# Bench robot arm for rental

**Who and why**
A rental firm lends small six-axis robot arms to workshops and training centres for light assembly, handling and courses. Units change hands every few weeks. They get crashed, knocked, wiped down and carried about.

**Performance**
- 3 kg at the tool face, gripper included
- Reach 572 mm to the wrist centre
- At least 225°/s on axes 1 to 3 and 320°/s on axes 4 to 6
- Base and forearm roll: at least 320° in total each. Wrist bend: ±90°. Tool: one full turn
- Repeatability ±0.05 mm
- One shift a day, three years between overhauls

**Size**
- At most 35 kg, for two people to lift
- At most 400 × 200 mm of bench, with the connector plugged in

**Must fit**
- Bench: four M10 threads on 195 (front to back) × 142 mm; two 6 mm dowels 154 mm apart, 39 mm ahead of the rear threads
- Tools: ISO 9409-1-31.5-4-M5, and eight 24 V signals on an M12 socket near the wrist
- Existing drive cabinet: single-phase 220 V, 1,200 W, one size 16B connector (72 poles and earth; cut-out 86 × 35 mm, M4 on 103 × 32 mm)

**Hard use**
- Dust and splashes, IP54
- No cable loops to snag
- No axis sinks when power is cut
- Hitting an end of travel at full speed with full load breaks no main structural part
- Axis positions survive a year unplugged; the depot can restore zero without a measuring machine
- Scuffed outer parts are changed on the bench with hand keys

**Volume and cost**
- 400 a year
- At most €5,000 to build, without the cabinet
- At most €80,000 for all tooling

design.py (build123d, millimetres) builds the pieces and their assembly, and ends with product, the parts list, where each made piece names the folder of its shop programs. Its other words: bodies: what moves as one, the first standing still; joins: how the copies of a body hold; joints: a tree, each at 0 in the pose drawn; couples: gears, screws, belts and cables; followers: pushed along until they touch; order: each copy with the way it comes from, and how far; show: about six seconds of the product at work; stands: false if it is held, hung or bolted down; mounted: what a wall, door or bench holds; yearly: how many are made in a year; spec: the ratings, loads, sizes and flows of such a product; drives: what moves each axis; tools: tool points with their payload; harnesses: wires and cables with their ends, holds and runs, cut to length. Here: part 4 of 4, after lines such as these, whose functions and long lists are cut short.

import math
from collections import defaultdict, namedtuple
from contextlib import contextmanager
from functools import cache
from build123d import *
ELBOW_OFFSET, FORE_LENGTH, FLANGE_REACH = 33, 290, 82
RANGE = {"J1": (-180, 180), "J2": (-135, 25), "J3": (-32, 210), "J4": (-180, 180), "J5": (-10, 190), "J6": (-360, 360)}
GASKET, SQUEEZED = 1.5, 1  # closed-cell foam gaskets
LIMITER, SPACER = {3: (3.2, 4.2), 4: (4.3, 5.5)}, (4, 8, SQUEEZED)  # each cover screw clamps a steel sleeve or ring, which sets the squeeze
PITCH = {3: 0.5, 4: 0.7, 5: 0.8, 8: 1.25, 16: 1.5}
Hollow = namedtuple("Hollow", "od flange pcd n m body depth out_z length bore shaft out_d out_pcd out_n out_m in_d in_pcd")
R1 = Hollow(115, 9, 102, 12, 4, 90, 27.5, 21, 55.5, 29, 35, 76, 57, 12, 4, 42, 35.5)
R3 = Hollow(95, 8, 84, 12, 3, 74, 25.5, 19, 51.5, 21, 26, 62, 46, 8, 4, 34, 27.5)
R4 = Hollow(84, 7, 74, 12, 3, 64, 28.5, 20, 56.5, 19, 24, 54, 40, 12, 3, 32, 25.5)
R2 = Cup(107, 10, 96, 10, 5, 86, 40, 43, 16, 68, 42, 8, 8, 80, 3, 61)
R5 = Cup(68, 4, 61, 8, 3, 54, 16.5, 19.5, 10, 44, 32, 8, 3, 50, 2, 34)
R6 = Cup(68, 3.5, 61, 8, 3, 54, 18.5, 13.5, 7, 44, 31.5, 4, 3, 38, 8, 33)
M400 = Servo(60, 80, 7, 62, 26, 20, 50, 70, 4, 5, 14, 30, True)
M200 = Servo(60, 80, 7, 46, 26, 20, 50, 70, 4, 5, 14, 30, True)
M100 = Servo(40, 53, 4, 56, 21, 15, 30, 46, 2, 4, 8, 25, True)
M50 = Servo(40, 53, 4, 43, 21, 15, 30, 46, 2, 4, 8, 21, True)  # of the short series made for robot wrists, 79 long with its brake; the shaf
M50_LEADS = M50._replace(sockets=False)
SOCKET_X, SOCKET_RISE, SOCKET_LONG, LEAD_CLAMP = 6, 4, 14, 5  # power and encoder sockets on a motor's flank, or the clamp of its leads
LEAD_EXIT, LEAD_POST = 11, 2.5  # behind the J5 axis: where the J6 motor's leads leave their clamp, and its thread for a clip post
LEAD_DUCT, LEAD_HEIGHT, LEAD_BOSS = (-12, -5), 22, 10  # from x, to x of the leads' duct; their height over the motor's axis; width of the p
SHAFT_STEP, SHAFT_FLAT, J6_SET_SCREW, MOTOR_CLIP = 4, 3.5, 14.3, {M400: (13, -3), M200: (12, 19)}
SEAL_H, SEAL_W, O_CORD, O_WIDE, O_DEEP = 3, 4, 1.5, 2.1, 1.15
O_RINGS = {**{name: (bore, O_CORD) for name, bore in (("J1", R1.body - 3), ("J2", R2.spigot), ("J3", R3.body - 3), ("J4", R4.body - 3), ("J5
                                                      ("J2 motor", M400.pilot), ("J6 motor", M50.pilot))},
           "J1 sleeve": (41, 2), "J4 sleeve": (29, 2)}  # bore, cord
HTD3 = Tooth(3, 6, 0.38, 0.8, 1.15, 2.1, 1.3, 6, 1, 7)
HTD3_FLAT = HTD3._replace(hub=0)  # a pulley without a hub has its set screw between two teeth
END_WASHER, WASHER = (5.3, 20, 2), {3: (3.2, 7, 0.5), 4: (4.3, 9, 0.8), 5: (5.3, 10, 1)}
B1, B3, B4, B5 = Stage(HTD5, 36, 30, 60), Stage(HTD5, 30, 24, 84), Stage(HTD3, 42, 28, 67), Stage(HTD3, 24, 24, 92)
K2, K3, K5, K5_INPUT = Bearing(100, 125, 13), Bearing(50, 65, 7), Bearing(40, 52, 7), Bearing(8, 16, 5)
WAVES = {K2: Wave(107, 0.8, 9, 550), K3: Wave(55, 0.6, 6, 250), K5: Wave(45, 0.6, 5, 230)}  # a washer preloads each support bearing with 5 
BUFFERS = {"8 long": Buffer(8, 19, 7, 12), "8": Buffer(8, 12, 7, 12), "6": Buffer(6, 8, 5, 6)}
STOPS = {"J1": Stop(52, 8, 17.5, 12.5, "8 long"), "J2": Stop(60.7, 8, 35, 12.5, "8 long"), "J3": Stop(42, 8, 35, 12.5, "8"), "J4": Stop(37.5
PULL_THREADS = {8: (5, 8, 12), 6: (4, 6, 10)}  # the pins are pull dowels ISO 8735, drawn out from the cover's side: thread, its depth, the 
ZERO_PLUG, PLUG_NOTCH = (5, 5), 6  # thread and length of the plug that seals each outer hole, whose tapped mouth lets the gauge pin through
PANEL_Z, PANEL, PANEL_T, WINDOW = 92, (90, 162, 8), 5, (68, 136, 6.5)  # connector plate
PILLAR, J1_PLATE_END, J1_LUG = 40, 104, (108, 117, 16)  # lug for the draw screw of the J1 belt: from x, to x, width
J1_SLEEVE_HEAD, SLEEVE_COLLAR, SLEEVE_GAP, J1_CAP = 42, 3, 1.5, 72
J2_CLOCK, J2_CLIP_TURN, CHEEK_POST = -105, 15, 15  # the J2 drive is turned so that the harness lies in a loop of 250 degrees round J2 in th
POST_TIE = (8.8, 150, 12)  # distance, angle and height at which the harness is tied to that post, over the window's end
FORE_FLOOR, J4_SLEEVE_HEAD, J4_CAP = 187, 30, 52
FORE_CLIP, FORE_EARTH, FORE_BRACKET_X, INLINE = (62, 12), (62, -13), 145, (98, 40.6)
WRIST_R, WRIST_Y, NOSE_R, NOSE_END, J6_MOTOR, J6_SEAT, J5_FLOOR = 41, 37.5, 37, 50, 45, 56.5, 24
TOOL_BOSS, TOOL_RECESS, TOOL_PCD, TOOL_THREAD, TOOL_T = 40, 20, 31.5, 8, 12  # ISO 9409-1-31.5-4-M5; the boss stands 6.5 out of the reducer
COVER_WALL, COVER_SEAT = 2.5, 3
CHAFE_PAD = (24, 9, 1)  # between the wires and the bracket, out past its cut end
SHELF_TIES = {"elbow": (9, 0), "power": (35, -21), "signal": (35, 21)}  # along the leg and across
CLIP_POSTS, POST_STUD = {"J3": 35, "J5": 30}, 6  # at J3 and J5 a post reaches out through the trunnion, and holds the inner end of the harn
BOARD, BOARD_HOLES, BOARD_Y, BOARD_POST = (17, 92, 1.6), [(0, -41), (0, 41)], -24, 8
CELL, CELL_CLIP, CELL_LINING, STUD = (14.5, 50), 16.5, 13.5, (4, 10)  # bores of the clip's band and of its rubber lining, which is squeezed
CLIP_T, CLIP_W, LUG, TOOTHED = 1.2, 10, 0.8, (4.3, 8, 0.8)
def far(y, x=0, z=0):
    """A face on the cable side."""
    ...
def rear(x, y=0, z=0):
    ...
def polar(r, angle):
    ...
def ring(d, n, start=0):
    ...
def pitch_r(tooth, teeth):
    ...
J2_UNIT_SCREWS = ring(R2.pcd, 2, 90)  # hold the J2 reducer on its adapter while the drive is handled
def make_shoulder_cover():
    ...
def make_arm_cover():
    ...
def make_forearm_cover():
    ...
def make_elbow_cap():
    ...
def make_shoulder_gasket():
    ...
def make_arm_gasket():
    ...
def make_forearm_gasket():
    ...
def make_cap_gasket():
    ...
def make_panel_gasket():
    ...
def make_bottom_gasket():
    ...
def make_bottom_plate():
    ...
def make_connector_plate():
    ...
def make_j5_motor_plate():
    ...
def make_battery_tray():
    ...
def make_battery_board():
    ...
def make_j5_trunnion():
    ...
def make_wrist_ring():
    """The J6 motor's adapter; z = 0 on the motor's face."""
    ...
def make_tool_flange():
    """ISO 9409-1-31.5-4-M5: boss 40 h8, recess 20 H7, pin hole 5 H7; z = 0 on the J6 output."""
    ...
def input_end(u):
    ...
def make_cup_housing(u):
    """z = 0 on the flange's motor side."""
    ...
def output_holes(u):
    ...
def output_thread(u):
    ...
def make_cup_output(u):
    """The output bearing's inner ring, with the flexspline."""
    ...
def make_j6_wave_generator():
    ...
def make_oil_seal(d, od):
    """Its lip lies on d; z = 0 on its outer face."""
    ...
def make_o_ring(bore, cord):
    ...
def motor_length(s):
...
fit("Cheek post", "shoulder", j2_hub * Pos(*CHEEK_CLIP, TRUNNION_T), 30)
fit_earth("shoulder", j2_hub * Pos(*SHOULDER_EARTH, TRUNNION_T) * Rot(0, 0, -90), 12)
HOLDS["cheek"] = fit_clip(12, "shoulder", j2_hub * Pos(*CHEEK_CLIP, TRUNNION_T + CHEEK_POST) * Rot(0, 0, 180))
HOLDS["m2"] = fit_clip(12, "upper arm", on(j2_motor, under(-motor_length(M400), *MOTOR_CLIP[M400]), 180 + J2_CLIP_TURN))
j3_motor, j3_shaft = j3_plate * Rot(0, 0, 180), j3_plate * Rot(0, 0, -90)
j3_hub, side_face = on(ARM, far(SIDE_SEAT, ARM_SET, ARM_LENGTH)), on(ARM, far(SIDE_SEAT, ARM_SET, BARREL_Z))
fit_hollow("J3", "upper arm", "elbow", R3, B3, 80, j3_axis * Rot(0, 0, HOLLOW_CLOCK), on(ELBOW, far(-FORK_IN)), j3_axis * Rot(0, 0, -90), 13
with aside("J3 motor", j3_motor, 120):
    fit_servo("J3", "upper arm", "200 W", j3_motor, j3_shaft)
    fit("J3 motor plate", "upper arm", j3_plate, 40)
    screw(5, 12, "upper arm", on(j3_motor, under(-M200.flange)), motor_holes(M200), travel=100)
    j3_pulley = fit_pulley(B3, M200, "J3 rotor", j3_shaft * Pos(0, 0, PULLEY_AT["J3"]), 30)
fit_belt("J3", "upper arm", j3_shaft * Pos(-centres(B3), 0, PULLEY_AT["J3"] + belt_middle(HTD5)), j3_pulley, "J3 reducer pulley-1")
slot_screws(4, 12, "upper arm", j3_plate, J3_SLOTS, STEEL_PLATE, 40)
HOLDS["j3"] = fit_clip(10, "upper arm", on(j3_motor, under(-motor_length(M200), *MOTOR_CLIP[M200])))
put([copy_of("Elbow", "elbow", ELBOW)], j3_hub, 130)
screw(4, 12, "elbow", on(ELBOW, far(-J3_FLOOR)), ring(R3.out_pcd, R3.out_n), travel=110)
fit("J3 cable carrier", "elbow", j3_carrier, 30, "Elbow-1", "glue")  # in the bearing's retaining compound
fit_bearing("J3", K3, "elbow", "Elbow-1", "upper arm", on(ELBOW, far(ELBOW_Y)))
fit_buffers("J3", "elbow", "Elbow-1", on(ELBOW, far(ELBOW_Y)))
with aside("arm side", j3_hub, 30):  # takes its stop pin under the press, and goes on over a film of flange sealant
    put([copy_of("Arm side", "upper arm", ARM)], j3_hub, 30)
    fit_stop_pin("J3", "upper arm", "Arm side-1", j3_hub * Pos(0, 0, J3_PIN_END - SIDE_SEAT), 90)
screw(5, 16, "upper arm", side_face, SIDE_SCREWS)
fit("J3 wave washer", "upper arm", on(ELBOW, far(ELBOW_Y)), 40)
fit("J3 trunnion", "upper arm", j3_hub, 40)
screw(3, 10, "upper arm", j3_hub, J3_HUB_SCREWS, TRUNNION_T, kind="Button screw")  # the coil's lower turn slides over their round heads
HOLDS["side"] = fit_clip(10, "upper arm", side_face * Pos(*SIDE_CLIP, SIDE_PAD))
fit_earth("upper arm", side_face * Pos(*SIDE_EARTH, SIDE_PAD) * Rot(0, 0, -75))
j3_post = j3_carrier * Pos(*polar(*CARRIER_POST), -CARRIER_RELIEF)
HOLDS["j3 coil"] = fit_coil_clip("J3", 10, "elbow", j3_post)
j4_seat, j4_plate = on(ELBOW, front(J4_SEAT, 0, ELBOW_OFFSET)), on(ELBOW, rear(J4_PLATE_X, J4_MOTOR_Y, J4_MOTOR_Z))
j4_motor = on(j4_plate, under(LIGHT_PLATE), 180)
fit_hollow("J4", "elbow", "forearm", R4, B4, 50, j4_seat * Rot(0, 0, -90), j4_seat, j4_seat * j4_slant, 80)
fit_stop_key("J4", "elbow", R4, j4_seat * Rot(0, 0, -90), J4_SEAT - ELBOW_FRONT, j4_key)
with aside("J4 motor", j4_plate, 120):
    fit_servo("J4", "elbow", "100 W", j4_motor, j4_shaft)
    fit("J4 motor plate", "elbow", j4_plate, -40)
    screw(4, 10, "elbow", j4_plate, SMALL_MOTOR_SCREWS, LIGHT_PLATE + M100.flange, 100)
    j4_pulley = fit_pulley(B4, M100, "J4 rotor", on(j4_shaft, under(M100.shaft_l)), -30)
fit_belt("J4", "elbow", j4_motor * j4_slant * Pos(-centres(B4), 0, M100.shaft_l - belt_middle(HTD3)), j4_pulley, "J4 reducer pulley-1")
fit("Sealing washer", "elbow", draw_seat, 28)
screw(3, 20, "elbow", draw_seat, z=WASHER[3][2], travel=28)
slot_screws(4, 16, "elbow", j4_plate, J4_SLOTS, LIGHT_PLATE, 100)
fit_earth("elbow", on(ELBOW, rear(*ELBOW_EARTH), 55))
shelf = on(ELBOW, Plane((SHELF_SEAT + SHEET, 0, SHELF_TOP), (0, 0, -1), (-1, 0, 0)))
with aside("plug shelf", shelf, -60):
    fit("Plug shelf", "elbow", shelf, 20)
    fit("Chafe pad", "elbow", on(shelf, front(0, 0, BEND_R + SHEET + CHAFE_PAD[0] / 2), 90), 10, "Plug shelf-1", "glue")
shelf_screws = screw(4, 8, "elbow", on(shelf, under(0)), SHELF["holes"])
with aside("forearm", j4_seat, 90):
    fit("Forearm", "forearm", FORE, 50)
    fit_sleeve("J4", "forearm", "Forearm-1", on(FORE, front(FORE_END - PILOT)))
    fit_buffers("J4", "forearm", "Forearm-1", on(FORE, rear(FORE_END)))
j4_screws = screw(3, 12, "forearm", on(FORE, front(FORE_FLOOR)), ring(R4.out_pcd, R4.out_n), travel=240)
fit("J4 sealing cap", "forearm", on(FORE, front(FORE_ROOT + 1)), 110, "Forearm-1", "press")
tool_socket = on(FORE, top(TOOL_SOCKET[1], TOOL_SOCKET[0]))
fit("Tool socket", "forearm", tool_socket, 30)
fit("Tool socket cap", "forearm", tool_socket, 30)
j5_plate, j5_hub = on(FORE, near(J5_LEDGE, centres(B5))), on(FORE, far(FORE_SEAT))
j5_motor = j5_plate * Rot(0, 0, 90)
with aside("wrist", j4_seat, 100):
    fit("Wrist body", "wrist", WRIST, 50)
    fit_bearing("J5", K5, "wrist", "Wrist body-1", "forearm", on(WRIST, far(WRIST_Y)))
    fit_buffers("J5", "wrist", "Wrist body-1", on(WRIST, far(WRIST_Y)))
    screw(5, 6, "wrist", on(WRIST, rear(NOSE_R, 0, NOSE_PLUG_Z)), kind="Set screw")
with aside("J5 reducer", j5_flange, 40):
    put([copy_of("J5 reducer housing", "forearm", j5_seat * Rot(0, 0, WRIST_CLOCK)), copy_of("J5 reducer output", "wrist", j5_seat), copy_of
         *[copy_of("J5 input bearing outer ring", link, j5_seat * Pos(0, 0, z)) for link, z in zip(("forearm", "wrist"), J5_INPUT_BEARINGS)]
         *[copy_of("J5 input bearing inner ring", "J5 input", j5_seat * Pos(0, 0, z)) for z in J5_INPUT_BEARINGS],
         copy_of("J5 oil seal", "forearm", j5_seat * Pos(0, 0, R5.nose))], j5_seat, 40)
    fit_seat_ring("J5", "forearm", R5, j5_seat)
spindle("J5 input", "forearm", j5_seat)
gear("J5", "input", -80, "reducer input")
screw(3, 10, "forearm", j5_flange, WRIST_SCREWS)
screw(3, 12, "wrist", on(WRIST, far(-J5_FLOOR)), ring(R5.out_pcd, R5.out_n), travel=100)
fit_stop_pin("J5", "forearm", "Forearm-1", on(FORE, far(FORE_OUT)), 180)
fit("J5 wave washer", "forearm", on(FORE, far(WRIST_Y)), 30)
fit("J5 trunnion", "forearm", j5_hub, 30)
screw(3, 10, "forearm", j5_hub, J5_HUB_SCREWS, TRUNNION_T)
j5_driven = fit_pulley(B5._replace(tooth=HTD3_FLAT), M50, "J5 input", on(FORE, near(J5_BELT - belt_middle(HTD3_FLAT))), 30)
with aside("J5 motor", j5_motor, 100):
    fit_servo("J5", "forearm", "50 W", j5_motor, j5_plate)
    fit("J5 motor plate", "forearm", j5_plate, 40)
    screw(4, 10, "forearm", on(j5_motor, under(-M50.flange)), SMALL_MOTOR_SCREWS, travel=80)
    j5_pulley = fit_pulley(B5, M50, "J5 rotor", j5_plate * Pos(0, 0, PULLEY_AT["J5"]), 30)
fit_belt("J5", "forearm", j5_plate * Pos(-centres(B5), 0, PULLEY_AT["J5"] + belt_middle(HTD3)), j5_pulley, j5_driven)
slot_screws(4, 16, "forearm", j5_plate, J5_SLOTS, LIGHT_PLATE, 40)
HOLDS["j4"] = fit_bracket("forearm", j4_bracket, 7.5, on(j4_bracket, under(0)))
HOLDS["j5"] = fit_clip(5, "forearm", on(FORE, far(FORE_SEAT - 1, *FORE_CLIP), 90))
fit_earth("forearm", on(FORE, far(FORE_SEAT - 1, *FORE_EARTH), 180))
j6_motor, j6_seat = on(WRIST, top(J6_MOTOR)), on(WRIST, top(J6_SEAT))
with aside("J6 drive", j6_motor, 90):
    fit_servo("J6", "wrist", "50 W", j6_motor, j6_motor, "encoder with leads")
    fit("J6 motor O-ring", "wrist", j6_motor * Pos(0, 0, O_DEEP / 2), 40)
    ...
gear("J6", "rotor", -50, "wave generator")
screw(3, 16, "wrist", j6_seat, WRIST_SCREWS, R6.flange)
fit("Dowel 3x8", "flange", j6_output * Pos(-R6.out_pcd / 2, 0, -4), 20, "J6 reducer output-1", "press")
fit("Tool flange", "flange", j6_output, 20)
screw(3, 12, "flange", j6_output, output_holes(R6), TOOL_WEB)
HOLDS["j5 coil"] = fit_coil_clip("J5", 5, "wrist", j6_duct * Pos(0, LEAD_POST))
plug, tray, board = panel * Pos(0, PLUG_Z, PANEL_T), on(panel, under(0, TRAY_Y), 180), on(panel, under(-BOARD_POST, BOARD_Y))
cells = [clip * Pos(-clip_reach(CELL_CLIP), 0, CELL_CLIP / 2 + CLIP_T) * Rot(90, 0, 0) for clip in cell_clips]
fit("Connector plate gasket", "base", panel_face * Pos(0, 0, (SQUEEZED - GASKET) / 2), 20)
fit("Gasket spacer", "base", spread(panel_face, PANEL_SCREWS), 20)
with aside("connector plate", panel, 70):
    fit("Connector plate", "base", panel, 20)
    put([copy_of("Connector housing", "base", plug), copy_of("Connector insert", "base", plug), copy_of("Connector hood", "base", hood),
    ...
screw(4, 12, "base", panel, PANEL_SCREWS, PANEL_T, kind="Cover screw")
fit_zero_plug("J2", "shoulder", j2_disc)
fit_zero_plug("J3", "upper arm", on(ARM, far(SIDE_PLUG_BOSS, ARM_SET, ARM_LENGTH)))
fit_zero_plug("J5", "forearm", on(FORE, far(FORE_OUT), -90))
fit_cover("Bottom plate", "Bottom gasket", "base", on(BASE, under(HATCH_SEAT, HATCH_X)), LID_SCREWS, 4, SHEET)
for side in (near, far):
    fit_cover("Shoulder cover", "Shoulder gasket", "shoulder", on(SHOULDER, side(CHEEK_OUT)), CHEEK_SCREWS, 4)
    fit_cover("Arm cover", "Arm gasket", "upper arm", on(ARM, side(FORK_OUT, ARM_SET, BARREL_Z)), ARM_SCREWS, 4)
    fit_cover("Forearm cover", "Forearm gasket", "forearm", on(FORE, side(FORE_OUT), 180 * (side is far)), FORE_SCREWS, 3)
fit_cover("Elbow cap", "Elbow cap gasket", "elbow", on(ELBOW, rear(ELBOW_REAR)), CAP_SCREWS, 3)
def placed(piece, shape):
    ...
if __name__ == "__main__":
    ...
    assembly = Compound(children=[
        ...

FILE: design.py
        *placed("J5 wave washer", make_wave_washer(K5)),  # J5 wave washer
        *placed("J5 trunnion", make_j5_trunnion()),  # J5 trunnion
        *placed("Pulley 3M 24", make_flanged_pulley(HTD3, 24, M50)),  # Pulley 3M 24
        *placed("Pulley 3M 24 without hub", make_flanged_pulley(HTD3_FLAT, 24, M50)),  # Pulley 3M 24 without hub
        *placed("Servo 50 W stator", make_stator(M50)),  # Servo 50 W stator
        *placed("Servo 50 W rotor", make_rotor(M50)),  # Servo 50 W rotor
        *placed("Servo 50 W brake", make_brake(M50)),  # Servo 50 W brake
        *placed("Servo 50 W encoder", make_encoder(M50)),  # Servo 50 W encoder
        *placed("J5 motor plate", make_j5_motor_plate()),  # J5 motor plate
        *placed("J5 belt", make_belt(B5)),  # J5 belt
        *placed("Cable clip 5", make_clip(5)),  # Cable clip 5
        *placed("Servo 50 W encoder with leads", make_encoder(M50_LEADS)),  # Servo 50 W encoder with leads
        *placed("J6 motor O-ring", make_o_ring(*O_RINGS["J6 motor"])),  # J6 motor O-ring
        *placed("Wrist ring", make_wrist_ring()),  # Wrist ring
        *placed("J6 wave generator", make_j6_wave_generator()),  # J6 wave generator
        *placed("J6 O-ring", make_o_ring(*O_RINGS["J6"])),  # J6 O-ring
        *placed("J6 reducer housing", make_cup_housing(R6)),  # J6 reducer housing
        *placed("J6 reducer output", make_cup_output(R6)),  # J6 reducer output
        *placed("J6 oil seal", make_oil_seal(R6.out_d, R6.out_d + 2 * SEAL_H)),  # J6 oil seal
        *placed("Dowel 3x8", make_dowel(3, 8)),  # Dowel 3x8
        *placed("Tool flange", make_tool_flange()),  # Tool flange
        *placed("J5 clip post", make_standoff(4, 7, CLIP_POSTS["J5"], POST_STUD)),  # J5 clip post
        *placed("Zero hole plug", make_set_screw(*ZERO_PLUG)),  # Zero hole plug
        *placed("Connector plate gasket", make_panel_gasket()),  # Connector plate gasket
        *placed("Gasket spacer", make_washer(*SPACER)),  # Gasket spacer
        *placed("Connector plate", make_connector_plate()),  # Connector plate
        *placed("Connector housing", make_plug_housing()),  # Connector housing
        *placed("Connector insert", make_plug_insert()),  # Connector insert
        *placed("Connector hood", make_plug_hood()),  # Connector hood

        *placed("Connector lever", make_plug_lever()),  # Connector lever
        *placed("Cable gland", make_gland()),  # Cable gland
        *placed("Battery tray", make_battery_tray()),  # Battery tray
        *placed("Clinch stud", make_clinch_stud()),  # Clinch stud
        *placed("Cell clip", make_clip(CELL_CLIP)),  # Cell clip
        *placed("Cell clip lining", make_washer(CELL_LINING, CELL_CLIP, CLIP_W)),  # Cell clip lining
        *placed("Cell", make_cell()),  # Cell
        *placed("Nut M4", make_nut_m4()),  # Nut M4
        *placed("Board post", make_standoff(3, 5.5, BOARD_POST, PANEL_T)),  # Board post
        *placed("Battery board", make_battery_board()),  # Battery board
        *placed("Bottom gasket", make_bottom_gasket()),  # Bottom gasket
        *placed("Bottom plate", make_bottom_plate()),  # Bottom plate
        *placed("Shoulder gasket", make_shoulder_gasket()),  # Shoulder gasket
        *placed("Shoulder cover", make_shoulder_cover()),  # Shoulder cover
        *placed("Arm gasket", make_arm_gasket()),  # Arm gasket
        *placed("Arm cover", make_arm_cover()),  # Arm cover
        *placed("Forearm gasket", make_forearm_gasket()),  # Forearm gasket
        *placed("Forearm cover", make_forearm_cover()),  # Forearm cover
        *placed("Elbow cap gasket", make_cap_gasket()),  # Elbow cap gasket
        *placed("Elbow cap", make_elbow_cap()),  # Elbow cap
        *placed("Cover sleeve M3", make_washer(*LIMITER[3], SQUEEZED + COVER_SEAT)),  # Cover sleeve M3
        *placed("Cover sleeve M4", make_washer(*LIMITER[4], SQUEEZED + COVER_SEAT)),  # Cover sleeve M4
        *placed("Cover screw M3x10", make_cap_screw(3, 10)),  # Cover screw M3x10
        *placed("Cover screw M4x10", make_cap_screw(4, 10)),  # Cover screw M4x10
        *placed("Cover screw M4x12", make_cap_screw(4, 12)),  # Cover screw M4x12
        *placed("Button screw M3x10", make_button_screw(3, 10)),  # Button screw M3x10
        *placed("Screw M3x6", make_cap_screw(3, 6)),  # Screw M3x6
        *placed("Screw M3x8", make_cap_screw(3, 8)),  # Screw M3x8
        *placed("Screw M3x10", make_cap_screw(3, 10)),  # Screw M3x10
        *placed("Screw M3x12", make_cap_screw(3, 12)),  # Screw M3x12
        *placed("Screw M3x16", make_cap_screw(3, 16)),  # Screw M3x16
        *placed("Screw M3x20", make_cap_screw(3, 20)),  # Screw M3x20
        *placed("Screw M4x6", make_cap_screw(4, 6)),  # Screw M4x6
        *placed("Screw M4x8", make_cap_screw(4, 8)),  # Screw M4x8
        *placed("Screw M4x10", make_cap_screw(4, 10)),  # Screw M4x10
        *placed("Screw M4x12", make_cap_screw(4, 12)),  # Screw M4x12
        *placed("Screw M4x16", make_cap_screw(4, 16)),  # Screw M4x16
        *placed("Screw M4x20", make_cap_screw(4, 20)),  # Screw M4x20
        *placed("Screw M5x10", make_cap_screw(5, 10)),  # Screw M5x10
        *placed("Screw M5x12", make_cap_screw(5, 12)),  # Screw M5x12
        *placed("Screw M5x16", make_cap_screw(5, 16)),  # Screw M5x16
        *placed("Screw M5x30", make_cap_screw(5, 30)),  # Screw M5x30
        *placed("Screw M8x16", make_cap_screw(8, 16)),  # Screw M8x16
        *placed("Set screw M3x4", make_set_screw(3, 4)),  # Set screw M3x4
        *placed("Set screw M4x5", make_set_screw(4, 5)),  # Set screw M4x5
        *placed("Set screw M5x6", make_set_screw(5, 6)),  # Set screw M5x6
    ])


# ================================================================ wiring
# The cabinet holds the six drives, the 24 V supply and the two-channel stop circuit, which takes torque off the drives and lets the brakes close.
# Its drives and fuses protect each line. Rails in the Arm harness (J5, J6 and the tool go on in the Forearm harness, and J6 in the Wrist harness), all but the last from the base connector:
#   U, V, W       pins 1 to 18: one drive for each motor, 220 V: J1 and J2 2.8 A, J3 1.7 A, J4 1.1 A, J5 and J6 0.7 A, three times that for seconds
#   BK+, BK-      pins 19 to 30: each drive's brake output, 24 V 0.3 A
#   TOOL 1 to 8   pins 31 to 38: the cabinet's 24 V inputs and outputs, 0.5 A, to the socket on the forearm
#   SD, 5V, 0V    pins 43 to 72, at the far end from the phases: each drive's encoder port, 5 V 0.1 A with an RS-485 pair, and a pin for their two screens
#   PE            the leading contact 73, and from a welded splice one wire to each motor and one to the earth screw of each link up to the forearm;
#                 the wrist by the J6 motor's bare flange and the masked seats of the wrist ring, 0.08 ohms in all
#   BAT+, BAT-    two 3.6 V cells in the base, behind diodes and 100 ohms on the battery board, 50 uA to each encoder
# Each encoder has three twisted pairs, each in its own screen and thin FEP jacket right up to its contacts; they leave the insert in a bundle of their own, away from the phases.
# Their cores are doubled back in the insert's 0.14 mm2 crimps.
# All wires are fine-stranded and greased. They bend in a loop round J2 and in coils round J3 and J5, and twist along J1 and J4; along J4 they lie loose, so that each twists by itself.
# The J3 coil climbs from the arm side's floor into the cover. With J3 at 210 it lies slack in two layers; as J3 folds, the length that it gives up runs out in a bow along the arm's waist, over its own first stretch.
PHASES = {"J1": (22, 2.8), "J2": (22, 2.8), "J3": (24, 1.7), "J4": (24, 1.1), "J5": (24, 0.7), "J6": (24, 0.7)}  # AWG, amps
EARTH_AWG, SIGNAL_AWG = 20, 26
FIRST_PIN = {"phase": 1, "brake": 19, "tool": 31, "encoder": 43}
PLUGS = {"power": "Micro-Fit 2x3", "encoder": "DF11 2x4", "tool": "Nano-Fit 2x4"}
TOOL_COLOURS = ["white", "brown", "green", "yellow", "grey", "pink", "blue", "red"]
SCREEN, PAIRS = ("SCREEN", "black", 0), [(("SD+", "violet", 0.02), ("SD-", "green", 0.02)), (("5V", "orange", 0.1), ("0V", "grey", 0.1)), (("BAT+", "pink", 0.001), ("BAT-", "brown", 0.001))]
ENCODER_PINS = [(1, 2, 3), (8, 4, 5), (8, 6, 7)]  # screen and cores of each pair: the data pair's screen has a contact to itself
ELBOW_PLUGS, PAST_ELBOW = {"power": "Micro-Fit 2x7", "signal": "DF11 2x12"}, ["J5", "J6"]  # both motors and the forearm's earth; both encoders and the tool lines
BUNDLES = {"elbow": 7.5, "power": 5, "signal": 6}  # across, at the ties on the plug shelf


def motor_ends(joint, s, place, hold):
    """Plugged when that hold, the nearest, is closed."""
    return {f"{joint} {kind}": {"on": MOTORS[joint][3], "by": PLUGS[kind], "at": at(place, x, s.size / 2 + SOCKET_RISE, socket_mouth(s)), "out": way(place, z=-1), "row": way(place, 1, 0, 0),
                                "after": hold["after"]} for kind, x in (("power", SOCKET_X), ("encoder", -SOCKET_X))}


def numbered(end, first, count):
    return [f"{end}.{first + k}" for k in range(count)]


def base_pins(kind, index, count):
    return numbered("base", FIRST_PIN[kind] + index * count, count)


def net_of(joint, name):
    return name if name in ("PE", "BAT+", "BAT-") else f"{joint}_{name}"


def flex(awg, colour):
    return f"AWG{awg} PTFE flex 600 V {colour}"


def power_wires(joint, sources, end, first=1):
    """Phases, earth and brake of one motor."""
    awg, amps = PHASES[joint]
    cores = [("U", awg, "red", amps), ("V", awg, "white", amps), ("W", awg, "black", amps), ("PE", EARTH_AWG, "green-yellow", 0), ("BK+", SIGNAL_AWG, "yellow", 0.3), ("BK-", SIGNAL_AWG, "blue", 0.3)]
    return [[net_of(joint, net), source, target, flex(size, colour), load] for source, target, (net, size, colour, load) in zip(sources, numbered(end, first, 6), cores)]


def encoder_pins(end, index=0):
    """Where each pair of an encoder ends in a plug."""
    return [(end, [8 * index + pin for pin in pins]) for pins in ENCODER_PINS]


def encoder_cables(joint, sources, targets):
    """A screen without a pin is cut back at that end, and earthed at the other only."""
    return [{"kind": "2x0.08 screened twisted pair robot cable", "d": 1.7, "from": source, "to": target,
             "cores": [[net_of(joint, net), str(a), str(b), colour, amps] for a, b, (net, colour, amps) in zip(here, there, (SCREEN, *pair)) if a]}
            for (source, here), (target, there), pair in zip(sources, targets, PAIRS)]


def arm_lines(index, joint):
    """The wires and pairs of one motor from the base, to its plugs or to those in the elbow."""
    screen, past = FIRST_PIN["encoder"] + 5 * index, joint in PAST_ELBOW
    place = PAST_ELBOW.index(joint) if past else 0
    power, signal = ("elbow power", "elbow signal") if past else (f"{joint} power", f"{joint} encoder")
    sources = [("base signal", (screen, screen + 1, screen + 2)), ("base signal", (screen, screen + 3, screen + 4)), ("battery", (None, index + 1, index + 7))]
    return (power_wires(joint, [*base_pins("phase", index, 3), "earths.1", *base_pins("brake", index, 2)], power, 1 + 6 * place),
            encoder_cables(joint, sources, encoder_pins(signal, place)))


def tool_wires(sources, targets):
    return [[f"TOOL{k}", source, target, flex(SIGNAL_AWG, colour), 0.5] for k, (source, target, colour) in enumerate(zip(sources, targets, TOOL_COLOURS), 1)]


def earth_wire(source, target):
    return ["PE", source, target, flex(EARTH_AWG, "green-yellow"), 0]


def insert_end(y):
    """The contacts at one end of the base connector's insert."""
    return {"on": "Connector housing-1", "drawn": "Connector insert-1", "by": "heavy-duty 73", "amps": 10, "at": at(plug, 0, y, 1), "out": way(plug, z=-1), "row": [0, 0, 1]}


def shelf_end(kind, mates=False):
    """Half of a plug pair behind the elbow cap; the Arm harness's halves go in with the shelf. With both pairs parted, the J4 belt comes off over the Forearm harness's plugs."""
    z, y = SHELF_TIES["elbow"][0], SHELF_TIES[kind][1]
    return {"on": "Plug shelf-1", "by": ELBOW_PLUGS[kind], "at": at(shelf, -3.5, y, z), "out": way(shelf, z=-1 if mates else 1), "row": way(shelf, 0, 1, 0),
            **({"mates": f"Arm.elbow {kind}", "after": j4_screws} if mates else {})}


def shelf_tie(name, after):
    z, y = SHELF_TIES[name]
    return {"tie": "Plug shelf-1", "at": at(shelf, -BUNDLES[name] / 2 - (CHAFE_PAD[2] if name == "elbow" else 0), y, z), "along": way(shelf), "after": after}


def coil(hub, *turns):
    """Points round a trunnion's axis, each as angle, radius and height."""
    return [at(hub, *polar(r, angle), z) for angle, r, z in turns]


def inline_end(kind, mates=None):
    """Half of a plug pair that lies on the J5 motor's end, under the far forearm cover; its housing goes on after threading."""
    z = {"power": -12, "encoder": 0, "tool": 12}[kind]
    return {"on": MOTORS["J5"][3], "by": PLUGS[kind], "at": at(FORE, *INLINE, z), "out": way(FORE, -1 if mates else 1, 0, 0), "row": way(FORE), "fitted_in_place": True,
            "after": "Tool flange-1", **({"mates": "Forearm." + mates} if mates else {})}


def braided(*via):
    return {"via": list(via), "cover": "braid"}


def cell_harness(number, cell):
    x, y, z = at(cell)
    up = 1 if z > PANEL_Z else -1
    return {"name": f"Cell {number}", "after": "Battery board-1",
            "ends": {"cell": {"on": f"Cell-{number}", "by": "lead", "at": [x, y, z + up * CELL[1] / 2], "out": [0, 0, up], "row": [1, 0, 0], "pitch": 2},
                     "board": {"board": "Battery board-1", "ref": f"J{number + 1}", "keyed": "either cell may go on either socket"}},
            "runs": [["cell", 85, [x + 10, 14, z + up * 34], [x + 16, -12, z + up * 28], "board"]],
            "wires": [[f"CELL{number}", "cell.1", "board.1", "AWG26 red", 0.001], ["BAT-", "cell.2", "board.2", "AWG26 black", 0.001]]}


# The J6 motor's leads leave the flank of their duct, so that they lie along the brake while the motor goes in through the wrist's bore
j6_gland, elbow_tie = on(WRIST, rear(LEAD_DUCT[1], LEAD_HEIGHT, -LEAD_EXIT)), shelf_tie("elbow", j4_screws)
ARM_LINES, ARM_EARTHS = [arm_lines(*one) for one in enumerate(PHASES)], [f"{link} earth" for link in ("shoulder", "upper arm", "elbow")]
HARNESSES = [
    {"name": "Arm", "after": j1_screws,  # up through J1 before its cap goes in, and on through each link as that is added
     "ends": {"base": insert_end(-24), "base signal": insert_end(26),
              "battery": {"board": "Battery board-1", "ref": "J1"},
              "earths": {"by": "splice", "at": [134, 2, 92], "along": [0, 0, 1]},
              **{name: EARTHS[name] for name in ("base earth", *ARM_EARTHS)},
              **motor_ends("J1", M400, j1_motor, HOLDS["m1"]), **motor_ends("J2", M400, j2_motor, HOLDS["m2"]), **motor_ends("J3", M200, j3_motor, HOLDS["j3"]),
              **motor_ends("J4", M100, j4_motor, elbow_tie), **{f"elbow {kind}": shelf_end(kind) for kind in ELBOW_PLUGS}},
     "holds": {**{name: HOLDS[name] for name in ("m1", "cheek", "m2", "j3", "side", "j3 coil")},
               "head": {"at": [120, 2, 50], "along": [0, 0, -1]},
               "pairs": {"at": [106, -20, 62], "along": [0, 0, -1]},
               "brake": {"tie": MOTORS["J2"][3], "at": at(j2_motor, 23.3, 28.2, -85), "along": way(j2_motor), "after": HOLDS["m2"]["after"]},
               "neck": {"at": at(ARM, 24, 16, 66), "along": way(ARM, -0.3, 0, 1)},
               "j3 post": {"tie": "J3 clip post-1", "at": at(j3_post, *polar(*POST_TIE[:2]), POST_TIE[2]), "along": way(j3_post), "after": HOLDS["j3 coil"]["after"]},
               "elbow": {"at": at(ELBOW, -1, 29, 14), "along": way(ELBOW, -0.2, -1, 0.3)},
               **{f"{kind} tie": shelf_tie(kind, shelf_screws) for kind in ELBOW_PLUGS}},
     "runs": [["base", 56, [136, -4, 68], [124, -3, 65], "head"], ["earths", 45, "head"], ["base earth", 100, [140, 9, 110], "head"], ["head", 65, [114, -6, 26], "m1"], ["head", 80, "J1 power"],
              ["base signal", 108, [126, -4, 120], [108, -10, 102], "pairs"], ["battery", 60, "pairs"], ["pairs", 55, "m1"], ["pairs", 115, [100, 6, 22], "J1 encoder"],
              braided("m1", 440, [30, -12, 27], [0, 0, 60], [0, 0, 160], [0, 0, 220], at(SHOULDER, 14, 28, -96), at(SHOULDER, 34, 66, -86), at(SHOULDER, 42, 79, -62), "cheek"),
              ["cheek", 42, at(j2_hub, -52, 0, 20), "shoulder earth"],
              braided("cheek", 155, at(SHOULDER, 38, 92, 25), at(SHOULDER, 12, 92, 45), at(SHOULDER, -20, 92, 34), "m2"),
              ["m2", 60, "J2 power"], ["m2", 70, "J2 encoder"], ["m2", 52, "brake"],
              ["brake", 145, at(j2_motor, 18, 42, -59), at(j2_motor, -12, 48, -46), "neck"],
              ["neck", 60, "j3"], ["neck", 50, "J3 power"], ["neck", 48, "J3 encoder"],
              ["j3", 80, "side"], ["side", 32, "upper arm earth"],
              braided("side", 430, *coil(j3_hub, (-85, 73, 10), (-65, 51, 9), (-30, 40, 9), (20, 41, 13), (60, 39, 21), (105, 33, 29), (160, 28, 31),
                                         (210, 37, 30), (235, 59, 28), (255, 78, 25), (280, 77, 22), (300, 62, 22), (325, 39, 24)), "j3 coil"),
              ["j3 coil", 44, "j3 post"], ["j3 post", 30, "elbow"],
              ["elbow", 105, at(ELBOW, 20, 16, 16), at(ELBOW, 50, 16, 19), at(ELBOW, 66, 8, 17), "J4 power"],
              ["elbow", 125, at(ELBOW, 14, -6, 16), at(ELBOW, 46, -14, 18), at(ELBOW, 66, -3, 15), "J4 encoder"],
              ["elbow", 95, at(ELBOW, 18, -18, 14), "elbow earth"],
              ["elbow", 52, at(ELBOW, -10, 18, 24), "power tie"], ["power tie", 20, "elbow power"],
              ["elbow", 75, at(ELBOW, -8, 0, 18), at(ELBOW, -5, -18, 26), "signal tie"], ["signal tie", 23, "elbow signal"]],
     "wires": [*[wire for wires, _ in ARM_LINES for wire in wires], *tool_wires(base_pins("tool", 0, 8), numbered("elbow signal", 17, 8)),
               ["PE", "base.73", "earths.1", "2.5 mm2 green-yellow", 0], ["PE", "earths.1", "base earth.1", "2.5 mm2 green-yellow", 0],
               *[earth_wire("earths.1", f"{end}.1") for end in ARM_EARTHS], earth_wire("earths.1", "elbow power.13")],
     "cables": [cable for _, cables in ARM_LINES for cable in cables]},
    {"name": "Forearm", "after": j4_screws,  # from the elbow, straight along J4
     "ends": {**{f"elbow {kind}": shelf_end(kind, True) for kind in ELBOW_PLUGS}, **motor_ends("J5", M50, j5_motor, HOLDS["j4"]), "forearm earth": EARTHS["forearm earth"],
              "J6 power": inline_end("power"), "J6 encoder": inline_end("encoder"), "tool": inline_end("tool")},
     "holds": {"elbow": elbow_tie, "j4": HOLDS["j4"]},
     "runs": [["elbow power", 55, at(ELBOW, 63, 12, 33), "elbow"], ["elbow signal", 63, at(ELBOW, 63, -12, 33), "elbow"],
              ["elbow", 220, at(j4_seat, z=-48), at(j4_seat, z=30), at(FORE, 146), "j4"],
              ["j4", 110, at(FORE, 116, 52, -14), at(FORE, 84, 52, -20), "J5 power"], ["j4", 105, at(FORE, 116, 56, 8), at(FORE, 88, 56, 9), "J5 encoder"],
              ["j4", 90, at(FORE, 116, 50, -24), "forearm earth"],
              ["j4", 37, "J6 power"], ["j4", 38, "J6 encoder"], ["j4", 38, "tool"]],
     "wires": [*[wire for k, joint in enumerate(PAST_ELBOW) for wire in power_wires(joint, numbered("elbow power", 1 + 6 * k, 6), f"{joint} power")],
               earth_wire("elbow power.13", "forearm earth.1"), *tool_wires(numbered("elbow signal", 17, 8), numbered("tool", 1, 8))],
     "cables": [cable for k, joint in enumerate(PAST_ELBOW) for cable in encoder_cables(joint, encoder_pins("elbow signal", k), encoder_pins(f"{joint} encoder"))]},
    {"name": "Wrist", "after": "Tool flange-1",
     "ends": {"power": inline_end("power", "J6 power"), "encoder": inline_end("encoder", "J6 encoder"),
              "motor": {"on": MOTORS["J6"][3], "by": "lead", "at": at(j6_gland), "out": way(j6_gland), "pins": {str(k): at(j6_gland, *p) for k, p in enumerate([*ring(1.5, 8), *ring(4.5, 6)], 1)}}},
     "holds": {name: HOLDS[name] for name in ("j5", "j5 coil")},
     "runs": [["power", 34, "j5"], ["encoder", 33, "j5"],
              braided("j5", 215, *coil(j5_hub, (195, 42, 10), (230, 32, 12), (275, 29, 13), (320, 29, 13), (5, 29, 13), (50, 29, 13), (95, 27, 13), (140, 23, 13), (185, 16, 13)), "j5 coil"),
              braided("j5 coil", 62, *coil(j5_hub, (330, 11, 8), (10, 11, -3), (45, 12, -15)), "motor")],
     "wires": power_wires("J6", numbered("power", 1, 6), "motor", 9),
     "cables": encoder_cables("J6", encoder_pins("motor"), encoder_pins("encoder"))},
    {"name": "Tool", "after": "Tool socket-1",
     "ends": {"socket": {"on": "Tool socket-1", "by": "lead", "at": at(tool_socket, z=-12), "out": way(tool_socket, z=-1),
                         "pins": {str(k): at(tool_socket, *p, -12) for k, p in enumerate([*ring(6, 7), (0, 0)], 1)}},
              "plug": inline_end("tool", "tool")},
     "runs": [["socket", 105, at(FORE, 136, 8, 24), at(FORE, 110, 28, 26), at(FORE, 84, 43, 24), "plug"]],
     "wires": [[f"TOOL{k}", f"socket.{k}", f"plug.{k}", f"AWG26 {colour}", 0.5] for k, colour in enumerate(TOOL_COLOURS, 1)]},
    *[cell_harness(number, cell) for number, cell in enumerate(cells, 1)],
]


# ================================================================ the product
def made(material, finish, *names):
    return {name: {"folder": name.lower().replace(" ", "_"), "material": material, "finish": finish} for name in names}


def bought(name, material, finish, grams, threads=(), **more):
    return {"bought": name, "material": material, "finish": finish, "grams": grams, **({"threads": threads} if threads else {}), **more}


def threads(m, points, z0, z1, male=False, plane=Plane.XY, pitch=None):
    return [{"male": male, "d": m, "pitch": pitch or PITCH[m], "from": at(plane.location, *p, z0), "to": at(plane.location, *p, z1)} for p in points]


def servo_pieces(size, s, torque, grams):
    name = f"AC servo motor {size} 220 V, {torque} N m, {s.size} frame, with shaft seal, 24 V brake and 17-bit absolute encoder"
    end, large = -motor_length(s), s.size > 50
    return {f"Servo {size} stator": bought(name, "steel", "black paint", grams[0]),
            f"Servo {size} rotor": bought(name, "steel", "bright steel", grams[1], large and threads(5, CENTRE, s.shaft_l, s.shaft_l - 10)),
            f"Servo {size} brake": bought(name, "steel", "grey steel", grams[2]),
            f"Servo {size} encoder": bought(name, "aluminium", "black paint", grams[3], large and threads(4, [MOTOR_CLIP[s]], end, end + 8))}


def reducer_pieces(joint, u, kind, grams, third="reducer input", third_threads=()):
    name, hollow = f"strain wave reducer, {kind}, greased, with its own NBR output seal fitted", isinstance(u, Hollow)
    depth = 2.5 * u.out_m if hollow else output_thread(u)
    return {f"{joint} reducer housing": bought(name, "alloy steel", "blackened steel" if u is R6 else "grey steel", grams[0], u is R2 and threads(4, J2_UNIT_SCREWS, 0, u.flange)),
            f"{joint} reducer output": bought(name, "bearing steel", "bright steel", grams[1], threads(u.out_m, output_holes(u), u.out_z, u.out_z - depth)),
            f"{joint} {third}": bought(name, "alloy steel", "bright steel", grams[2], threads(3, ring(u.in_pcd, 6), input_end(u), input_end(u) + 5.5) if hollow else third_threads),
            f"{joint} oil seal": bought(name, "rubber", "black rubber", round(u.out_d / 20)),
            **{f"J5 input bearing {which} ring": bought(name, "bearing steel", "ground steel", mass) for which, mass in (("outer", 3.5), ("inner", 1.3)) if u is R5}}


def bearing_pieces(joint, k, rating, grams):
    name = f"thin section bearing {k.d} x {k.od} x {k.b}, radial, sealed, play C4, {rating} kN"
    return {f"{joint} bearing outer ring": bought(name, "bearing steel", "ground steel", grams[0]), f"{joint} bearing inner ring": bought(name, "bearing steel", "ground steel", grams[1]),
            f"{joint} wave washer": bought("wave spring washer for a {} mm shaft, {} x {}, {} waves, {} N".format(k.d, *WAVES[k]), "spring steel", "bright steel", round(k.d / 20), flexible=True)}


def stage_pieces(joint, stage, s, grams):
    t = stage.tooth
    return {f"{joint} belt": bought(f"timing belt HTD {t.pitch}M, {t.belt} wide, endless, {stage.teeth * t.pitch} long, {stage.teeth} teeth", "rubber", "black rubber", grams[0]),
            **pulley_piece(stage, s, grams[1])}


def pulley_piece(stage, s, grams):
    t = stage.tooth
    return {pulley_name(stage): bought(f"timing pulley HTD {t.pitch}M, {stage.driver} teeth, {t.belt} mm belt, bore {s.shaft}" + ("" if t.hub else ", without hub"), "aluminium 6061", "aluminium", grams,
                                       threads(s.m - 1, CENTRE, pulley_hub(s) if t.hub else pitch_r(t, stage.driver), s.shaft / 2 + 2.3 * (s.shaft > 10), plane=rear(0, 0, set_screw_z(t))))}


def post_piece(m, across, length, stud, grams):
    return bought(f"male-female hexagon standoff M{m} x {length} + {stud}, {across} across flats, steel", "steel", "zinc steel", grams,
                  threads(m, CENTRE, 0, -stud, male=True) + threads(m, CENTRE, length, length - 2 * m))


def pin_piece(stop, grams):
    m, depth, _ = PULL_THREADS[stop.pin]
    return bought(f"hardened dowel pin {stop.pin} m6 x {stop.length} with internal thread M{m}, ISO 8735 A, 550 to 650 HV", "hardened steel", "ground steel", grams,
                  threads(m, CENTRE, stop.length, stop.length - depth))


def axis(name, link, moves, place):
    return {"name": name, "type": "hinge", "on": link, "moves": moves, "at": at(place), "axis": way(place), "range": list(RANGE[name])}


CENTRE, WHITE, BLUE = [(0, 0)], "#f1f3f7", "#1c6fc0"
CONNECTOR = "heavy-duty connector size 16B, 72 poles and earth, 10 A 250 V, bulkhead housing and hood with two levers"
P_CLIP = f"P-clip {{}} mm, band {CLIP_W} wide, rubber-lined steel, M4"
LINKS = ["base", "shoulder", "upper arm", "elbow", "forearm", "wrist", "flange"]
# The reducers' rated and peak torques; each drive's current limit is set to that peak.
# The motors give them at 75 % efficiency and under three times their rated current, and the speeds at 4300 rpm at most
RATING = {"J1": (63, 137, 250), "J2": (67, 157, 225), "J3": (34, 74, 250), "J4": (16, 34, 320), "J5": (5.4, 19, 320), "J6": (3.7, 12, 360)}  # N m, N m, degrees a second

product = {
    "name": "Six-axis bench robot arm, 3 kg, reach 572",
    "yearly": 400,
    "pieces": {
        **made("aluminium A356", WHITE + " paint", "Base", "Shoulder", "Upper arm", "Arm side", "Elbow", "Forearm", "Wrist body"),  # aged to T6 before machining, which is no step of its own
        **made("ABS V0", WHITE + " plastic", "Shoulder cover", "Arm cover", "Elbow cap"),
        **made("ABS V0", BLUE + " plastic", "Forearm cover"),
        **made("foam", "light grey rubber", "Shoulder gasket", "Arm gasket", "Forearm gasket", "Elbow cap gasket", "Connector plate gasket", "Bottom gasket"),
        **made("steel DC01", "zinc steel", "Bottom plate", "Cable bracket", "Plug shelf", "Battery tray"),
        **made("mild steel S235", "zinc steel", "Connector plate", "J1 motor plate", "J3 motor plate"),
        **made("aluminium 5052-H32", "aluminium", "J4 motor plate", "J5 motor plate"),
        **made("aluminium 6061-T6", "aluminium", "J2 motor adapter", "J1 reducer pulley", "J3 reducer pulley", "J4 reducer pulley", "J1 stop ring", "J4 stop ring", "J3 cable carrier"),
        **made("aluminium 6061-T6", "grey anodised aluminium", "J2 trunnion", "J3 trunnion", "J5 trunnion"),
        **made("aluminium 6061-T6", WHITE + " paint", "Wrist ring"),
        **made("steel C45", "blackened steel", "Drive disc", "J1 stop key", "J4 stop key"),
        **made("PA6", "black plastic", *[f"Stop buffer {size}" for size in BUFFERS]),
        **made("steel C45", "nickel steel", "Tool flange"),
        **made("acetal (POM)", "white plastic", "J1 cable sleeve", "J4 cable sleeve"),
        **made("FR4", "green", "Battery board"),
        **servo_pieces("400 W", M400, 1.27, (880, 330, 310, 80)),
        **servo_pieces("200 W", M200, 0.64, (520, 240, 310, 80)),
        **servo_pieces("100 W", M100, 0.32, (330, 110, 130, 30)),
        **servo_pieces("50 W", M50, 0.16, (245, 85, 130, 30)),
        "Servo 50 W encoder with leads": {**servo_pieces("50 W", M50, 0.16, (245, 85, 130, 30))["Servo 50 W encoder"],
                                          "threads": threads(4, CENTRE, 0, -POST_STUD - 0.5, plane=far(M50.size / 2 + LEAD_CLAMP, 0, -J6_MOTOR - LEAD_POST))},
        **reducer_pieces("J1", R1, "hollow shaft, size 25, 80 to 1, 63 N m, bore 29", (1428, 420, 200)),
        **reducer_pieces("J2", R2, "cup unit 25, 100 to 1, 67 N m", (930, 400, 170), "wave generator"),
        **reducer_pieces("J3", R3, "hollow shaft, size 20, 80 to 1, 34 N m, bore 21", (938, 276, 120)),
        **reducer_pieces("J4", R4, "hollow shaft, size 17, 50 to 1, 16 N m, bore 19", (680, 200, 120)),
        **reducer_pieces("J5", R5, "flat unit 14 with sealed input shaft, 80 to 1, 5.4 N m", (220, 105, 75)),
        **reducer_pieces("J6", R6, "flat unit 14, 50 to 1, 3.7 N m", (190, 80, 45), "wave generator", threads(3, CENTRE, 8, 4, plane=rear(0, 0, J6_SET_SCREW))),
        **stage_pieces("J1", B1, M400, (11, 65)),
        **stage_pieces("J3", B3, M200, (15, 42)),
        **stage_pieces("J4", B4, M100, (3, 14)),
        **stage_pieces("J5", B5, M50, (4, 11)),
        **pulley_piece(B5._replace(tooth=HTD3_FLAT), M50, 8),
        **bearing_pieces("J2", K2, 18.3, (190, 120)),
        **bearing_pieces("J3", K3, 6.1, (31, 21)),
        **bearing_pieces("J5", K5, 3.4, (20, 13)),
        **{f"{name} O-ring": {"bought": f"ORING {bore}x{cord}"} for name, (bore, cord) in O_RINGS.items()},
        "J1 sealing cap": bought(f"bore sealing cap {J1_CAP} x 7, NBR on steel", "rubber", "black rubber", 25),
        "J4 sealing cap": bought(f"bore sealing cap {J4_CAP} x 7, NBR on steel", "rubber", "black rubber", 14),
        **{f"Cover sleeve M{m}": bought(f"knurled compression limiter {bore} x {od} x {SQUEEZED + COVER_SEAT}, steel", "steel", "zinc steel", (m - 1) / 10) for m, (bore, od) in LIMITER.items()},
        "Toothed washer": bought("toothed lock washer DIN 6797 A 4.3", "spring steel", "zinc steel", 0.2),
        "Motor pillar": post_piece(5, 8, PILLAR, 8, 17),
        **{f"{joint} clip post": post_piece(4, 7, length, POST_STUD, round(length / 3)) for joint, length in CLIP_POSTS.items()},
        **{pin_name(joint): pin_piece(STOPS[joint], grams) for joint, grams in (("J2", 12), ("J5", 3.5))},
        "Zero hole plug": {"bought": "ISO4026 M{}x{}".format(*ZERO_PLUG)},  # set with thread sealant
        "Cheek post": post_piece(4, 7, CHEEK_POST, 10, 5),
        "Board post": post_piece(3, 5.5, BOARD_POST, PANEL_T, 1.5),
        "Shaft end washer": bought("shaft end washer {} x {} x {}".format(*END_WASHER), "steel", "zinc steel", 4),
        "Clinch stud": {"bought": "STUD M{}x{}".format(*STUD)},
        "Button screw M3x10": {"bought": "ISO7380 M3x10", "finish": "blackened steel"},
        "Nut M4": {"bought": "ISO4032 M4"},

        **{f"Washer M{m}": {"bought": f"ISO7089 M{m}"} for m in (4, 5)},
        "Sealing washer": {"bought": "NYLON M3"},
        "Gasket spacer": bought("shim ring DIN 988, {} x {} x {}".format(*SPACER), "steel", "zinc steel", 0.3),
        "Connector housing": bought(CONNECTOR, "aluminium", "#8d9099 paint", 110),
        "Connector insert": bought(CONNECTOR, "PC", "grey plastic", 140),
        "Connector hood": bought(CONNECTOR, "aluminium", "#8d9099 paint", 170, threads(32, CENTRE, 0, -3, plane=gland_plane(), pitch=1.5)),
        "Connector lever": bought(CONNECTOR, "steel", "zinc steel", 25),
        "Cable gland": bought("cable gland M32 x 1.5, nickel-plated brass", "brass", "chrome", 95, threads(32, CENTRE, 0, -3, male=True, pitch=1.5)),
        "Tool socket": bought("panel connector M12 A, 8 pins, 2 A 30 V, tail M16 x 1.5", "brass", "chrome", 22, threads(16, CENTRE, 0, -9, male=True) + threads(12, CENTRE, 4, 15, male=True, pitch=1)),
        "Tool socket cap": bought("protective cap M12 x 1", "brass", "chrome", 18, threads(12, CENTRE, 4, 16, pitch=1)),
        "Cell": bought("lithium thionyl chloride primary cell ER14505, 3.6 V 2.4 Ah, with leads", "steel", "#5a3d8a plastic", 19),
        "Chafe pad": bought("self-adhesive EPDM pad {} x {} x {}".format(*CHAFE_PAD), "rubber", "black rubber", 0.3),
        "Cell clip": bought(P_CLIP.format(CELL_LINING), "steel", "zinc steel", 6),
        "Cell clip lining": bought(P_CLIP.format(CELL_LINING), "rubber", "black rubber", 0.8),
        **{name: bought(P_CLIP.format(name.split()[-1]), "steel", "black rubber", 4) for name in PLACES if name.startswith("Cable clip")},
        **{name: {"bought": "ISO2338 " + name.split()[-1]} for name in PLACES if name.startswith("Dowel")},
        **{name: {"bought": "ISO4026 " + name.split()[-1]} for name in PLACES if name.startswith("Set screw")},
        **{name: {"bought": "ISO4762 " + name.split()[-1], "finish": "blackened steel"} for name in PLACES if name.startswith("Screw")},
        **{name: {"bought": "ISO4762 " + name.split()[-1], "finish": "stainless steel"} for name in PLACES if name.startswith("Cover screw")},
    },
    "bodies": dict(BODIES),
    "joins": JOINS,
    # The ranges are the controller's. J1 to J5 have hard stops just past them; J6, which no wire crosses, has none.
    "joints": [axis(f"J{k + 1}", LINKS[k], LINKS[k + 1], place) for k, place in enumerate((j1_seat, on(SHOULDER, far(0)), on(ELBOW, far(0)), j4_seat, on(FORE, far(0)), j6_seat))] + SPINDLES,
    "couples": COUPLES,
    "followers": FOLLOWERS,
    "drives": [{"joint": joint, "by": MOTORS[joint][:2], "rated": rated, "peak": peak, "speed": speed, "brake": True} for joint, (rated, peak, speed) in RATING.items()],
    "tools": [{"on": "Tool flange-1", "at": at(WRIST, z=FLANGE_REACH), "payload_kg": 3}],
    "harnesses": HARNESSES,
    "order": STEPS[0],
    "show": [
        {"move": {"J1": 60, "J2": -70, "J3": 15, "J5": 25}, "seconds": 1.1},
        {"move": {"J2": -95, "J3": 10, "J5": 55, "J6": 90}, "seconds": 0.7},
        {"move": {"J2": -60, "J3": 20, "J5": 10}, "seconds": 0.6},
        {"move": {"J1": -30, "J2": -45, "J3": 45, "J4": 150, "J5": 40, "J6": -90}, "seconds": 1.1},
        {"move": {"J1": -125, "J2": -70, "J3": 15, "J4": 0, "J5": 25, "J6": -270}, "seconds": 1.1},
        {"move": {"J2": -95, "J3": 10, "J5": 55}, "seconds": 0.6},
        {"move": {"J1": 0, "J2": 0, "J3": 0, "J5": 0, "J6": 0}, "seconds": 1.3},
    ],
    "stands": False,
    "mounted": ["Base-1"],
    "spec": {"grams": 29400, "volts": 220, "watts": 1200, "mates": [["Tool flange-1", f"PCD {TOOL_PCD}"]]},
}
